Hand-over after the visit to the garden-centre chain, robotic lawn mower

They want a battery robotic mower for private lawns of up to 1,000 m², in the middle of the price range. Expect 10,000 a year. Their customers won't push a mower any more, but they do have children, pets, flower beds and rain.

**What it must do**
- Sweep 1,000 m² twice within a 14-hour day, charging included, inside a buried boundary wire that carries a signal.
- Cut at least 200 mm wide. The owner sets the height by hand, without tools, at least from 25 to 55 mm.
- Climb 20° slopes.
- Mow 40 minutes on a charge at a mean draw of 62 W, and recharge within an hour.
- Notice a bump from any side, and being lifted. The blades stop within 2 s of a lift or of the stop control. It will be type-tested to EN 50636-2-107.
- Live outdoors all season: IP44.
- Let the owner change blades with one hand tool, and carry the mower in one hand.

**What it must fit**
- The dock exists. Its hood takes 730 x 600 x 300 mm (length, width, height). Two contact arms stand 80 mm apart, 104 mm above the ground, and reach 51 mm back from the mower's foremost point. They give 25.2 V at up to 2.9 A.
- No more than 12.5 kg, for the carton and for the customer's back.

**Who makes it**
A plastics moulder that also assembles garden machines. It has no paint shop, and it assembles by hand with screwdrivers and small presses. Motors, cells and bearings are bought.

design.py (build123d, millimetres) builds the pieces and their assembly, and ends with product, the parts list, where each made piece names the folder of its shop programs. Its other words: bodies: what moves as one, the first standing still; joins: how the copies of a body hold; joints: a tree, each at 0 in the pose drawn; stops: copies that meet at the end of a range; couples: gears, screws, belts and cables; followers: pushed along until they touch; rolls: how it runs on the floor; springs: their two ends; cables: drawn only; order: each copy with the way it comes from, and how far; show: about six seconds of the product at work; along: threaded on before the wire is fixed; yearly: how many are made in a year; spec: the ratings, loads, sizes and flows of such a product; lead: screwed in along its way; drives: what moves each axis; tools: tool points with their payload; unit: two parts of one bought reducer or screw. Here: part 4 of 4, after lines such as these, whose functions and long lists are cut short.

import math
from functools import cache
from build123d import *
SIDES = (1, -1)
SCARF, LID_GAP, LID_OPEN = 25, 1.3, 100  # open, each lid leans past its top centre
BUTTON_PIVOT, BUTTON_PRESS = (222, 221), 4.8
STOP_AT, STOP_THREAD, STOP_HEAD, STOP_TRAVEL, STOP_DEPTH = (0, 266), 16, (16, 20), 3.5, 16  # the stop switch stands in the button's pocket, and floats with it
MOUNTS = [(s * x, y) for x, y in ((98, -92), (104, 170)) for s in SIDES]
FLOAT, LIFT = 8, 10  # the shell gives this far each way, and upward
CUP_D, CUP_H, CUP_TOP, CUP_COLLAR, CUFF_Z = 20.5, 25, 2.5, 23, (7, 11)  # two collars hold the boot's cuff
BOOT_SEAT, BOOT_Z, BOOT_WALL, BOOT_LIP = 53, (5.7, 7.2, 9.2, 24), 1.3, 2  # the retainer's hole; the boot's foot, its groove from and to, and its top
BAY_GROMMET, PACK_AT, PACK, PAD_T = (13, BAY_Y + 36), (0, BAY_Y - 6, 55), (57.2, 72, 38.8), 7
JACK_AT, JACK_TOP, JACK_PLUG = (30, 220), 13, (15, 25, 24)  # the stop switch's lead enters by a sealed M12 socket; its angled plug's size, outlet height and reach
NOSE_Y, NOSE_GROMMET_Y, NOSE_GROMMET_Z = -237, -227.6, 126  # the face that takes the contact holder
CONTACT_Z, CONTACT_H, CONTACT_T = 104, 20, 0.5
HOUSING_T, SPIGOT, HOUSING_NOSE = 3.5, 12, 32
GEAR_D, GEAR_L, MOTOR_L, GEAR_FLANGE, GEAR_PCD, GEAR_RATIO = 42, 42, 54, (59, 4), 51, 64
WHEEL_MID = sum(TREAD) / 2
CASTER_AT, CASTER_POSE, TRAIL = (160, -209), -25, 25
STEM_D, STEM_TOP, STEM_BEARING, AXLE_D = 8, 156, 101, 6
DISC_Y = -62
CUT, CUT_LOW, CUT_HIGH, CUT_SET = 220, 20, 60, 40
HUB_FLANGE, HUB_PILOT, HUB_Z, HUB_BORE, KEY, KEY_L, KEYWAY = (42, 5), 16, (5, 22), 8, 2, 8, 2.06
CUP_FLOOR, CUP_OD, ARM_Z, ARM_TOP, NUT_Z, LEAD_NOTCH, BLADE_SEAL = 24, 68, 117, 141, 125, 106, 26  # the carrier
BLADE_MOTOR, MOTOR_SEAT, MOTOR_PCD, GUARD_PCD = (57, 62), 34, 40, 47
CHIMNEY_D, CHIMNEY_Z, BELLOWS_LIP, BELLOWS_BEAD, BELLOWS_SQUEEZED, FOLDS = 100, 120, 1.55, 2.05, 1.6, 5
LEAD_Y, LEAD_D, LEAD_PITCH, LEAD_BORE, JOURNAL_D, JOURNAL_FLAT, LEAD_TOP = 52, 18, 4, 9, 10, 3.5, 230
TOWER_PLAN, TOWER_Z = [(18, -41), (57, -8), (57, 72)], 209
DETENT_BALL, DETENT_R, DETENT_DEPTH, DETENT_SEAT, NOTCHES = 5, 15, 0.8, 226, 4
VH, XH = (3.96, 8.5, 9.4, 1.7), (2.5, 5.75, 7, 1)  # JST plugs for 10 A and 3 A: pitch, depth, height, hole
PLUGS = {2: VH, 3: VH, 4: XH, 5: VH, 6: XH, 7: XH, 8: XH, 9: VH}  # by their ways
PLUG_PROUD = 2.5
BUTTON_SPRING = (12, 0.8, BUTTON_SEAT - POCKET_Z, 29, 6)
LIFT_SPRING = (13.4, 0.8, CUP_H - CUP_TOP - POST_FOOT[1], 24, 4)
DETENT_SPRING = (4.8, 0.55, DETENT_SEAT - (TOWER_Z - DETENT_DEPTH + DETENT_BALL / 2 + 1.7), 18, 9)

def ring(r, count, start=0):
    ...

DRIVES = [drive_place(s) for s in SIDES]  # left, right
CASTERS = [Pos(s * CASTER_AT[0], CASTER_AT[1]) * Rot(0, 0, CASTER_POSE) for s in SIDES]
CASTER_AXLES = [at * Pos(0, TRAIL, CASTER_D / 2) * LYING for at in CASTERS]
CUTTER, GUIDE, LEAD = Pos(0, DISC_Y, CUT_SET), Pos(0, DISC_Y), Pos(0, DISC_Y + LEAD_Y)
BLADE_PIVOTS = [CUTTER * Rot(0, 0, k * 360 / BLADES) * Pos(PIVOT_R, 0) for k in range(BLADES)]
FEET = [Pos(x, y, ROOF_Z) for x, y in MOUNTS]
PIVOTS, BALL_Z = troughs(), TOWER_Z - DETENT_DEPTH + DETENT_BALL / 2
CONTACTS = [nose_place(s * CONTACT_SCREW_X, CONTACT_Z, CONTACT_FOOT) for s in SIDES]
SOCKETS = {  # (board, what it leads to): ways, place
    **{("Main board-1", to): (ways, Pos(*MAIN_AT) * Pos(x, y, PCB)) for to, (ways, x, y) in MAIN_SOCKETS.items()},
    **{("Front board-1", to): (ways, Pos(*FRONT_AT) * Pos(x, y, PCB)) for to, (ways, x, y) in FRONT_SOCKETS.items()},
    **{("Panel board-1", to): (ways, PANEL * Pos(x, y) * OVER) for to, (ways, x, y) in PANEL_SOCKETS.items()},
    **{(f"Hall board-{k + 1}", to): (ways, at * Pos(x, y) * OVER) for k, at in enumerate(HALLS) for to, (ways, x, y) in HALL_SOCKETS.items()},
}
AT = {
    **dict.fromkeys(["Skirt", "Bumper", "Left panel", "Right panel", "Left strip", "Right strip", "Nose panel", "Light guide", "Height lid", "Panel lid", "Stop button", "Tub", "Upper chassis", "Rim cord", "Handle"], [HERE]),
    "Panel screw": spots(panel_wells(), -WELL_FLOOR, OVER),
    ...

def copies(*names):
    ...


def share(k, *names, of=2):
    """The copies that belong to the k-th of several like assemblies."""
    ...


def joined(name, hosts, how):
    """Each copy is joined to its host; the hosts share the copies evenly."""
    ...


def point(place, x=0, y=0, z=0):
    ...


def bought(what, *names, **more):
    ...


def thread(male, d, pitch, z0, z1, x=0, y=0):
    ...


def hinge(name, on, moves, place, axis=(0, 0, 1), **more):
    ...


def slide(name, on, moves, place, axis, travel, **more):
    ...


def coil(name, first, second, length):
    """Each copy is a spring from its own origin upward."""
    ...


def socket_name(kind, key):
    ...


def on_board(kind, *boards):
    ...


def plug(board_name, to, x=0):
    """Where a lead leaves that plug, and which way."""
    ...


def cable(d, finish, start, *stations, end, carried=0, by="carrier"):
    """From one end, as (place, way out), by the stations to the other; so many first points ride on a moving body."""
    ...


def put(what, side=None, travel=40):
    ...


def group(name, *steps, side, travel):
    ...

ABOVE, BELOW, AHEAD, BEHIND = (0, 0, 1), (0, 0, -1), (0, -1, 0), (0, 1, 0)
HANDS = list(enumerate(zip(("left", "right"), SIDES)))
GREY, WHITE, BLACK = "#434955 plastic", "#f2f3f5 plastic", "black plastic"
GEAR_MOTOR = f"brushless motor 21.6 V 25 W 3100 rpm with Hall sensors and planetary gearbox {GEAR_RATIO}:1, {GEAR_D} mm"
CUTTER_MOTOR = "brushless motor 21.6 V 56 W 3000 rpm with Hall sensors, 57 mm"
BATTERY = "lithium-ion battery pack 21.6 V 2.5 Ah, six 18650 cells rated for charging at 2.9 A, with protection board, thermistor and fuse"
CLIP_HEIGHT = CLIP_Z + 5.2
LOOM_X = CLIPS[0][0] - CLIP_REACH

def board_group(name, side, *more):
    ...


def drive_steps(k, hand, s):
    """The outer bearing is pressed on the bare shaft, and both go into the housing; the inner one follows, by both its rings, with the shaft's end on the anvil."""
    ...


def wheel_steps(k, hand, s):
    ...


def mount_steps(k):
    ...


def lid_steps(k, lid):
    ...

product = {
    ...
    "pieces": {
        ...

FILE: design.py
        **bought(BATTERY, "Pack holder", material="PC-ABS V0", finish=BLACK, grams=30),
        **bought(BATTERY, "Pack board", material="FR4", finish="green plastic", grams=20),
        **bought(GEAR_MOTOR, "Gearbox", material="steel", finish="bright steel", grams=220),
        **bought(GEAR_MOTOR, "Gearbox output", material="steel", finish="bright steel", grams=140),
        **bought(GEAR_MOTOR, "Wheel stator", material="steel", finish="zinc steel", grams=290),
        **bought(GEAR_MOTOR, "Wheel rotor", material="steel", finish="bright steel", grams=100),
        **bought(CUTTER_MOTOR, "Blade stator", material="steel", finish="zinc steel", grams=560, threads=[thread(False, 4, 0.7, MOTOR_SEAT, MOTOR_SEAT + 8, *p) for p in ring(MOTOR_PCD / 2, 4)]),
        **bought(CUTTER_MOTOR, "Blade rotor", material="steel", finish="bright steel", grams=220, threads=[thread(False, 4, 0.7, HUB_Z[0] + 0.5, HUB_Z[0] + 10.5)]),
        **{f"{kind} {n}": {"bought": f"JST {'VH, 10 A' if PLUGS[n] == VH else 'XH, 3 A'}, {n}-way keyed {what}", "material": "pa6", "finish": "white plastic", "grams": round(0.15 * n * (3 if PLUGS[n] == VH else 1), 2)}
           for kind, what in (("Socket", "board socket"), ("Plug", "crimp plug")) for n in PLUGS},
    },
    "bodies": {
        "chassis": [],
        **{f"{hand} wheel": share(k, "Wheel shaft", "Wheel core", "Wheel", "Tyre", "Gearbox output", "Drive inner ring", "Wave washer", "Circlip", "Wheel washer", "Wheel nut") for k, (hand, _) in HANDS},
        **{f"{hand} rotor": share(k, "Wheel rotor") for k, (hand, _) in HANDS},
        **{f"{hand} caster": share(k, "Fork", "Stem", "Stem inner ring", "Stem washer", "Stem clip", "Axle", "Caster inner ring", "Axle spacer", "Axle tube", "Axle clip") for k, (hand, _) in HANDS},
        **{f"{hand} caster wheel": share(k, "Caster wheel", "Caster outer ring") for k, (hand, _) in HANDS},
        "knob": copies("Height screw", "Knob", "Knob screw", "Detent spring"),
        "detent": copies("Detent ball"),
        "carrier": copies("Carrier", "Carrier bush", "Gauge pin", "Blade stator", "Blade seal", "Screw seal", "Motor screw", "Guard", "Guard screw", "Bellows"),
        "disc": copies("Blade rotor", "Key", "Hub", "Hub washer", "Hub screw", "Disc", "Disc screw", "Blade nut", "Blade screw"),
        **{f"blade {k + 1}": [blade] for k, blade in enumerate(copies("Blade"))},
        "shoes": copies("Shoe"),
        "cups": copies("Cup", "Lift spring", "Boot"),
        "shell": copies("Skirt", "Bumper", "Left panel", "Right panel", "Left strip", "Right strip", "Nose panel", "Light guide", "Panel screw", "Bumper screw", "Hinge pin", "Pin washer", "Pin screw",
                        "Catch magnet", "Button spring", "Stop switch", "Stop nut", "Post", "Post magnet", "Post clip"),
        "height lid": ["Height lid-1", *share(0, "Gooseneck", "Lid screw", "Lid magnet")],
        "panel lid": ["Panel lid-1", *share(1, "Gooseneck", "Lid screw", "Lid magnet")],
        "stop button": copies("Stop button", "Button spacer", "Button washer", "Button screw"),
        "stop head": copies("Stop head"),
        "rocker": copies("Switch rocker"),
    },
    "joins": [
        ["Light guide-1", "Nose panel-1", "glue"], ["Status LED-1", "Lamp grommet-1", "press"], ["Display-1", "Panel board-1", "solder"], ["Pack board-1", "Pack holder-1", "glue"],
        ["Main switch-1", "Tub-1", "snap"], ["Breather-1", "Tub-1", "snap"], ["Blade seal-1", "Carrier-1", "press"],
        ["Key-1", "Blade rotor-1", "press"],  # tight in the motor's P9 keyway, and drawn size on size
        *joined("Lid magnet", ["Height lid-1", "Panel lid-1"], "glue"), *joined("Catch magnet", ["Skirt-1"], "glue"), *joined("Post magnet", copies("Post"), "glue"),
        *joined("Post", ["Skirt-1"], "snap"), *joined("Post clip", copies("Post"), "snap"), *joined("Boot", copies("Cup"), "snap"),
        ["Bay grommet-1", "Tub-1", "snap"], ["Nose grommet-1", "Tub-1", "snap"], ["Lamp grommet-1", "Upper chassis-1", "snap"], ["Gauge grommet-1", "Upper chassis-1", "snap"],
        *joined("Drive outer ring", copies("Drive housing"), "press"), *joined("Drive inner ring", copies("Wheel shaft"), "press"),
        *joined("Drive seal", copies("Drive housing"), "press"), *joined("Circlip", copies("Wheel shaft"), "snap"), *joined("Tyre", copies("Wheel"), "overmould"), *joined("Wheel core", copies("Wheel"), "press"),
        *joined("Stem outer ring", ["Tub-1"], "press"), *joined("Stem bush", ["Tub-1"], "press"), *joined("Stem", copies("Fork"), "press"), *joined("Stem clip", copies("Stem"), "snap"),
        *joined("Caster outer ring", copies("Caster wheel"), "press"), *joined("Axle clip", copies("Axle"), "snap"), *joined("Guide rod", ["Guide-1"], "press"),
        *joined("Carrier bush", ["Carrier-1"], "press"), *[[socket_name("Socket", key), key[0], "solder"] for key in SOCKETS],
        *joined("Contact insert", ["Contact holder-1"], "press"),  # knurled, and melted in flush
        ["Gauge pin-1", "Carrier-1", "press"], *[["Disc-1", nut, "stake"] for nut in copies("Blade nut")],
        ["Pack plug-1", "Pack board-1", "press"], *[[socket_name("Plug", key), socket_name("Socket", key), "press"] for key in SOCKETS],  # each plug is held by its own lock
    ],

    "joints": [
        *[hinge(f"{hand} wheel", "chassis", f"{hand} wheel", DRIVES[k] * Pos(0, 0, WHEEL_MID), (0, 0, s)) for k, (hand, s) in HANDS],
        *[hinge(f"{hand} rotor", "chassis", f"{hand} rotor", DRIVES[k] * Pos(0, 0, -SPIGOT - GEAR_L), (0, 0, s)) for k, (hand, s) in HANDS],
        *[hinge(f"{hand} swivel", "chassis", f"{hand} caster", CASTERS[k] * Pos(0, 0, STEM_BEARING)) for k, (hand, _) in HANDS],
        *[hinge(f"{hand} caster wheel", f"{hand} caster", f"{hand} caster wheel", CASTER_AXLES[k]) for k, (hand, _) in HANDS],
        hinge("knob", "chassis", "knob", LEAD * Pos(0, 0, TOWER_Z), range=[(CUT_SET - z) * 360 / LEAD_PITCH for z in (CUT_HIGH, CUT_LOW)], holds_by=["Detent ball-1", "Upper chassis-1"]),
        slide("detent", "knob", "detent", AT["Detent ball"][0], ABOVE, [0, DETENT_DEPTH]),
        slide("height", "chassis", "carrier", CUTTER, ABOVE, [CUT_LOW - CUT_SET, CUT_HIGH - CUT_SET]),
        hinge("disc", "carrier", "disc", CUTTER * Pos(0, 0, MOTOR_SEAT), BELOW),
        *[hinge(f"blade {k + 1}", "disc", f"blade {k + 1}", at) for k, at in enumerate(BLADE_PIVOTS)],
        # Each shoe and cup slides on its own, so the shell can also yaw; it tilts on the posts, which pass only the wells' thin floors, when one end is lifted
        slide("bump", "chassis", "shoes", FEET[0], BEHIND, [-FLOAT, FLOAT]),
        slide("side bump", "shoes", "cups", FEET[0], (1, 0, 0), [-FLOAT, FLOAT]),
        slide("lift", "cups", "shell", FEET[0], ABOVE, [0, LIFT]),
        *[hinge(lid, "shell", lid, PIVOTS[k], (1, 0, 0), range=[0, LID_OPEN], holds_by="hand") for k, lid in enumerate(("height lid", "panel lid"))],  # one at a time; a magnet keeps each shut
        hinge("stop button", "shell", "stop button", PIVOTS[2], (-1, 0, 0), range=[0, BUTTON_PRESS]),
        slide("stop switch", "shell", "stop head", AT["Stop head"][0], BELOW, [0, STOP_TRAVEL]),
        hinge("main switch", "chassis", "rocker", AT["Main switch"][0], (-1, 0, 0), range=[0, 20], holds_by=["Switch rocker-1", "Main switch-1"]),
    ],
    "stops": [
        {"joint": "height", "at": CUT_LOW - CUT_SET, "between": ["Carrier bush-2", "Guide-1"]},
        {"joint": "height", "at": CUT_HIGH - CUT_SET, "between": ["Carrier bush-1", "Upper chassis-1"]},
        *[{"joint": "bump", "at": s * FLOAT, "between": ["Shoe-1", "Retainer-1"]} for s in SIDES],
        *[{"joint": "side bump", "at": s * FLOAT, "between": ["Cup-1", "Shoe-1"]} for s in SIDES],
        {"joint": "lift", "at": 0, "between": ["Post clip-1", "Cup-1"]},
        {"joint": "lift", "at": LIFT, "between": ["Post-1", "Cup-1"]},
        {"joint": "height lid", "at": 0, "between": ["Height lid-1", "Skirt-1"]},
        {"joint": "height lid", "at": LID_OPEN, "between": ["Gooseneck-1", "Nose panel-1"]},
        {"joint": "panel lid", "at": 0, "between": ["Panel lid-1", "Skirt-1"]},
        {"joint": "panel lid", "at": LID_OPEN, "between": ["Gooseneck-2", "Height lid-1"]},
        {"joint": "stop button", "at": 0, "between": ["Button washer-1", "Skirt-1"]},
        {"joint": "stop button", "at": BUTTON_PRESS, "between": ["Stop button-1", "Skirt-1"]},
    ],
    "couples": [
        *[{"follows": f"{hand} rotor", "drive": f"{hand} wheel", "ratio": GEAR_RATIO, "between": share(k, "Wheel rotor", "Gearbox output"), "unit": True} for k, (hand, _) in HANDS],
        {"follows": "height", "drive": "knob", "ratio": -LEAD_PITCH / 360, "between": ["Carrier-1", "Height screw-1"]},
    ],
    "followers": [{"joint": "detent", "between": ["Detent ball-1", "Upper chassis-1"], "toward": -1}, {"joint": "stop switch", "between": ["Stop head-1", "Stop button-1"], "toward": -1}],
    "springs": [
        *coil("Button spring", "shell", "stop button", (0, BUTTON_SPRING[2])),
        *coil("Lift spring", "shell", "cups", (0, LIFT_SPRING[2])),
        *coil("Detent spring", "detent", "knob", (0, DETENT_SPRING[2])),
        *coil("Boot", "chassis", "cups", (BOOT_Z[0], CUFF_Z[1])),  # its cuff rides with the cup, its rim is buttoned into the retainer, and its fold rolls sideways and so centres the shell
        *coil("Bellows", "carrier", "chassis", (CUT_SET + CUP_FLOOR, CHIMNEY_Z)),  # its foot rides with the carrier, its top is clamped to the tub, and it folds
    ],
    "drives": [
        *[{"joint": f"{hand} wheel", "by": share(k, "Wheel stator", "Wheel rotor"), "rated": 3.5, "peak": 6, "speed": 290} for k, (hand, _) in HANDS],
        {"joint": "disc", "by": ["Blade stator-1", "Blade rotor-1"], "rated": 0.17, "peak": 0.2, "speed": 18000},
    ],
    "tools": [{"on": "Disc-1", "at": point(CUTTER), "payload_kg": 0}],
    "rolls": {"along": list(AHEAD), "wheels": [[f"{hand} {joint}", f"{piece}-{k + 1}"] for joint, piece in (("wheel", "Tyre"), ("caster wheel", "Caster wheel")) for k, (hand, _) in HANDS]},
    # Rails: the pack, 21.6 V (25.2 full), 7.5 A fuse, reaches the main board by the battery lead, and passes the main switch by its two leads and then a transistor that the processor can latch off;
    #   5 V 1 A from the main board's step-down converter, which the pack or the dock feeds; 3.3 V 0.3 A and 12 V 0.05 A (the bridges' gates) from its regulators; 3 V from a coin cell for the clock;
    #   25.2 V 2.9 A from the dock's contacts, by the charge leads, to its charge switch. Stranded, the mower turns itself off; the dock or the main switch wakes it.
    # Wheel motors (1.2 A rms a phase, 3 A peak) and blade motor (2.6 A, 4.5 A peak): a three-phase bridge each on the main board, which limits the current to that peak, with a shunt that the processor reads;
    #   each motor's 8-core lead has its phases and Hall sensors. The bridges brake by shorting the windings in pulses; there is no holding brake.
    # Boundary-wire coils: the front board's amplifiers, by the front lead. Tilt sensor and buzzer: on the main board.
    # Bump and lift sensors (a three-axis Hall sensor under each mount), stop switch (by its own lead, the roof's socket and that one's lead) and status light: their leads go to the panel board, and its lead to the main board.
    #   The stop switch's first contact cuts all three bridges' drive directly, through gates; the processors read both contacts, and latch the stop. A broken or unplugged lead stops it too.
    "cables": [
        *[cable(5, "black rubber", (point(DRIVES[k], 0, GEAR_D / 2, 6 - SPIGOT - GEAR_L - MOTOR_L), ABOVE), (s * 66, 150, 140), (s * 70, 182, 138), (s * 72, 196, 112), end=plug("Main board-1", f"{hand} motor")) for k, (hand, s) in HANDS],
        cable(5, "black rubber", (point(CUTTER, -8, 0, MOTOR_SEAT + BLADE_MOTOR[1]), ABOVE), (-3, DISC_Y, 149), (10, DISC_Y, 155), (24, DISC_Y, 155), (72, DISC_Y, 136), (90, -50, 131), (LOOM_X - 2, -22, 124), (LOOM_X - 1.3, 12, CLIP_HEIGHT),
              (LOOM_X - 1.3, 28, CLIP_HEIGHT), (LOOM_X - 1.3, 42, CLIP_HEIGHT), (LOOM_X - 2.5, 56, CLIP_HEIGHT), (78, 90, 124), (44, 130, 126), (30, 175, 122), (28, 196, 106), end=plug("Main board-1", "blade motor"), carried=4),
        cable(4.5, "grey rubber", plug("Front board-1", "main"), (-4.5, -170, 135), (-16, -170, 140), (-45, -169, 137), (-86, -163, 125), (-LOOM_X, -142, CLIP_HEIGHT), (-LOOM_X, -125, CLIP_HEIGHT), (-LOOM_X, 25, CLIP_HEIGHT), (-LOOM_X, 45, CLIP_HEIGHT),
              (-118, 138, 130), (-100, 215, 124), (-74, 244, 108), end=plug("Main board-1", "front")),
        *[cable(2.2, colour, (point(CONTACTS[k], 0, 9, CONTACT_T + 1.7), ABOVE), (s * 11.5, -252, 121), *[(s * x, y, NOSE_GROMMET_Z) for x, y in ((4, -242), (2, -234), (2, -228), (2, -221))], (5 + 2 * s, -208 - s, 127), (18 + s, -195 - 2 * s, 131 - s), (85, -172, 127 - 1.5 * s),
                *[(LOOM_X + 2.3, y, CLIP_HEIGHT - s * 1.2) for y in (-152, -141, -125, 25, 45)], (118, 138, 129 - 1.5 * s), (95, 215, 124 - 1.5 * s), (61 + 7 * s, 243, 106 - s), end=plug("Main board-1", "charge", 2 * s * VH[0]))
          for (k, (_, s)), colour in zip(HANDS, ("black rubber", "red rubber"))],
        cable(4.5, "black rubber", (point(AT["Pack plug"][0], z=PLUGS[3][2] + PLUG_PROUD), BELOW), *[(x, BAY_GROMMET[1], z) for x, z in ((-12.2, 67.7), (-7.3, 62.8), (-0.5, 61), (6.3, 62.8), (11.2, 67.7), (13, 74.5), (13, 82), (13, 93), (13, 104), (13, 112))],
              (13, 162, 128), (12, 140, 133), (8, 112, 130), (-8, 98, 126), (-26, 112, 124), (-28, 150, 124), (-24, 182, 124), (-22, 197, 107),
              end=plug("Main board-1", "battery")),  # its loop feeds 100 through the grommet, so that the pack is plugged and unplugged outside its bay
        *[cable(2.2, "red rubber", (point(AT["Main switch"][0], 0, s * 3.5, -22), ABOVE), (122, 204 - 3 * s, 100), (102, 224 - 2 * s, 112 - 2 * s), (83 + 2 * s, 243, 103 - 1.5 * s), end=plug("Main board-1", "switch", 2 * s)) for s in SIDES],
        cable(4.5, "grey rubber", plug("Panel board-1", "main"), (8, 183, 172), (0, 200, 148), (-34, 216, 146), (-74, 216, 142), (-93, 235, 138), (-76, 254, 135), (-48, 252, 126), (-31, 247, 106),
              end=plug("Main board-1", "panel")),  # its loop lets the upper chassis lift far enough to unplug it
        *[cable(3, "grey rubber", plug(f"Hall board-{k + 1}", "panel"), (s * 98, -77, 135.5), (s * 98, -69.5, 132.3), (s * 97, -61, 134), (s * 93, -48, 139.5), (s * 86, -25, 144), (s * 78, 20, 146), (s * 52, 88, 146), (s * 41, 110, 166), end=plug("Panel board-1", f"mount {k + 1}")) for k, (_, s) in HANDS],
        *[cable(3, "grey rubber", plug(f"Hall board-{k + 3}", "panel"), (s * 98, 187, 132), (s * 76, 200, 131), (s * 50, 192, 146), (s * 42, 182, 172), end=plug("Panel board-1", f"mount {k + 3}")) for k, (_, s) in HANDS],
        cable(3.5, "black rubber", (point(AT["Stop switch"][0], z=-STOP_DEPTH), BELOW), (4, 265, 176), (15, 262, 172), (42, 256, 173), (56, 246, 174), (42, 238, 174), (0, 242, 173), (-34, 250, 174), (-54, 238, 178), (-44, 222, 186), (-16, 220, 189),
              end=(point(AT["Stop plug"][0], -JACK_PLUG[2], 0, JACK_PLUG[1]), (-1, 0, 0)), carried=3, by="shell"),  # its loops let the shell float, and be held clear while it is plugged
        cable(3.5, "grey rubber", (point(AT["Stop socket"][0], z=-10), BELOW), (26, 218, 141), (10, 210, 134), (-10, 198, 138), (-22, 184, 160), end=plug("Panel board-1", "stop")),
        *[cable(1.4, colour, (point(AT["Status LED"][0], s * 1.25, z=-4), BELOW), *[(x + s * 1.25, y, z) for x, y, z in ((-1, -170, 148), (-14, -148, 148), (-52, -112, 147), (-66, -60, 149), (-58, 30, 148), (-18, 90, 147), (-3, 110, 168))],
                end=plug("Panel board-1", "light", s * 1.25 - 2.5)) for s, colour in zip(SIDES, ("black rubber", "red rubber"))],
    ],
    "order": [
        put(["Tub-1"]),
        *[put(share(k, "Stem inner ring", "Stem outer ring"), BELOW, 15) for k in (0, 1)],
        put(copies("Stem bush"), ABOVE, 15), put(["Handle-1"], BELOW, 20), put(copies("Handle screw"), BELOW, 20), put(copies("Breather"), BELOW, 15), put(copies("Main switch", "Switch rocker"), BELOW, 30),
        put(["Bellows-1"], ABOVE, 95),
        *group("guide", put(["Guide-1"]), put(copies("Guide rod"), ABOVE, 20), side=ABOVE, travel=40), put(copies("Guide screw"), ABOVE, 20),
        *group("carrier", put(["Carrier-1"]), put(share(0, "Carrier bush"), ABOVE, 15), put(share(1, "Carrier bush"), BELOW, 15), put(["Gauge pin-1"], ABOVE, 15), put(["Blade seal-1"], ABOVE, 125),
               put(copies("Blade stator", "Blade rotor"), ABOVE, 145), put(copies("Screw seal"), BELOW, 10), put(copies("Motor screw"), BELOW, 25),
               {**put(["Height screw-1"], ABOVE, 64), "lead": LEAD_PITCH, "at": point(LEAD)}, put(["Key-1"], (1, 0, 0), 8), side=ABOVE, travel=170),
        *[step for k, (hand, s) in HANDS for step in drive_steps(k, hand, s)],
        *board_group("Main board-1", ABOVE), *board_group("Front board-1", ABOVE), put(copies("Board screw"), ABOVE, 20),
        put(on_board("Plug", "Main board-1", "Front board-1"), ABOVE, 15),
        put(["Bay grommet-1"], ABOVE, 15), put(["Nose grommet-1"], AHEAD, 20),  # the finished leads pass the bare holes first, and the slit grommets close round them
        *group("contacts", put(["Contact holder-1"]), put(copies("Contact insert"), AHEAD, 30), side=AHEAD, travel=30), put(copies("Holder screw"), AHEAD, 30),
        *[put(copies(name), AHEAD, 30) for name in ("Contact", "Terminal", "Contact washer", "Contact screw")],
        put(copies("Cable clip"), ABOVE, 20), put(copies("Clip screw"), ABOVE, 20), put(["Rim cord-1"], ABOVE, 15),
        *group("upper chassis", put(["Upper chassis-1"]), put(["Lamp grommet-1", "Gauge grommet-1"], ABOVE, 15), put(["Status LED-1"], BELOW, 20), put(["Stop socket-1"], ABOVE, 20), put(["Socket nut-1"], BELOW, 20),
               *board_group("Panel board-1", BELOW, put(["Display-1"], ABOVE, 12)),
               *[step for name in copies("Hall board") for step in board_group(name, BELOW)], put(copies("Roof screw"), BELOW, 20), put(on_board("Plug", "Panel board-1", *copies("Hall board")), BELOW, 15),
               put(["Keypad-1"], ABOVE, 15), put(["Panel cover-1"], ABOVE, 15), put(copies("Cover screw"), ABOVE, 20), side=ABOVE, travel=95),
        put(copies("Case screw"), ABOVE, 20), put(["Knob O-ring-1"], ABOVE, 25),
        *group("knob", put(["Knob-1"]), put(["Detent spring-1"], BELOW, 20), put(["Detent ball-1"], BELOW, 10), side=ABOVE, travel=30), put(["Knob screw-1"], ABOVE, 40),
        *group("battery", put(copies("Pack cells", "Pack holder", "Pack board")), put(["Pack plug-1"], BELOW, 15), side=BELOW, travel=55),
        *group("hatch", put(["Hatch-1"]), put(copies("Hatch gasket", "Battery pad"), ABOVE, 15), side=BELOW, travel=15), put(copies("Hatch screw"), BELOW, 20),
        *[step for k, (hand, s) in HANDS for step in wheel_steps(k, hand, s)],
        put(["Guard-1"], BELOW, 30), put(copies("Guard screw"), BELOW, 25), put(["Hub-1"], BELOW, 25), put(["Hub washer-1"], BELOW, 10), put(["Hub screw-1"], BELOW, 20),
        *group("disc", put(["Disc-1"]), put(copies("Blade nut"), ABOVE, 12), put(copies("Blade"), BELOW, 10), put(copies("Blade screw"), BELOW, 15), side=BELOW, travel=25), put(copies("Disc screw"), BELOW, 15),
        *[step for k in range(len(MOUNTS)) for step in mount_steps(k)],
        put(copies("Shoe"), ABOVE, 55), put(copies("Retainer"), ABOVE, 55), put(copies("Retainer screw"), ABOVE, 20), put(copies("Boot"), ABOVE, 50), put(["Stop plug-1"], ABOVE, 15),
        *group("shell", put(["Skirt-1"]), put(copies("Stop switch", "Stop head"), ABOVE, 45), put(["Stop nut-1"], BELOW, 20), put(copies("Catch magnet"), BELOW, 12), put(["Bumper-1"], AHEAD, 150), put(copies("Bumper screw"), BEHIND, 20), put(copies("Button spring"), ABOVE, 40),
               *group("stop button", put(["Stop button-1"]), put(["Hinge pin-3"], (1, 0, 0), 90), side=ABOVE, travel=75),
               put(copies("Button spacer"), BELOW, 25), put(copies("Button washer"), BELOW, 10), put(copies("Button screw"), BELOW, 35),
               *[step for k in (0, 1) for step in group(f"hinge {k + 1}", put(share(k, "Gooseneck")), put([f"Hinge pin-{k + 1}"], (1, 0, 0), 90), side=ABOVE, travel=70)],
               put(copies("Pin washer"), ABOVE, 25), put(copies("Pin screw"), ABOVE, 35),
               *group("nose panel", put(["Nose panel-1"]), put(["Light guide-1"], BELOW, 25), side=ABOVE, travel=60),
               put(copies("Left panel", "Right panel", "Left strip", "Right strip"), ABOVE, 100), put(copies("Panel screw"), BELOW, 15),
               *lid_steps(0, "Height lid"), *lid_steps(1, "Panel lid"), put(copies("Lid screw"), BELOW, 15), side=ABOVE, travel=200),
    ],
    "show": [
        {"move": {"height lid": LID_OPEN}, "seconds": 0.7}, {"move": {"knob": 900}, "seconds": 1}, {"move": {"height lid": 0}, "seconds": 0.6},
        {"move": {"panel lid": LID_OPEN}, "seconds": 0.6}, {"move": {"panel lid": 0}, "seconds": 0.5},
        {"move": {"roll": 450, "disc": 3600, "left swivel": -CASTER_POSE, "right swivel": -CASTER_POSE}, "seconds": 2.2, "steady": True},
        {"move": {"bump": FLOAT, "disc": 3960}, "seconds": 0.3}, {"move": {"roll": 250, "bump": 0, "disc": 5400}, "seconds": 0.8, "steady": True}, {"move": {"stop button": BUTTON_PRESS}, "seconds": 0.3},
    ],
    "spec": {"size": [655, 535, 270], "grams": 11300, "volts": 21.6, "watts": 62, "ip": 44, "run_hours": 0.67},
}
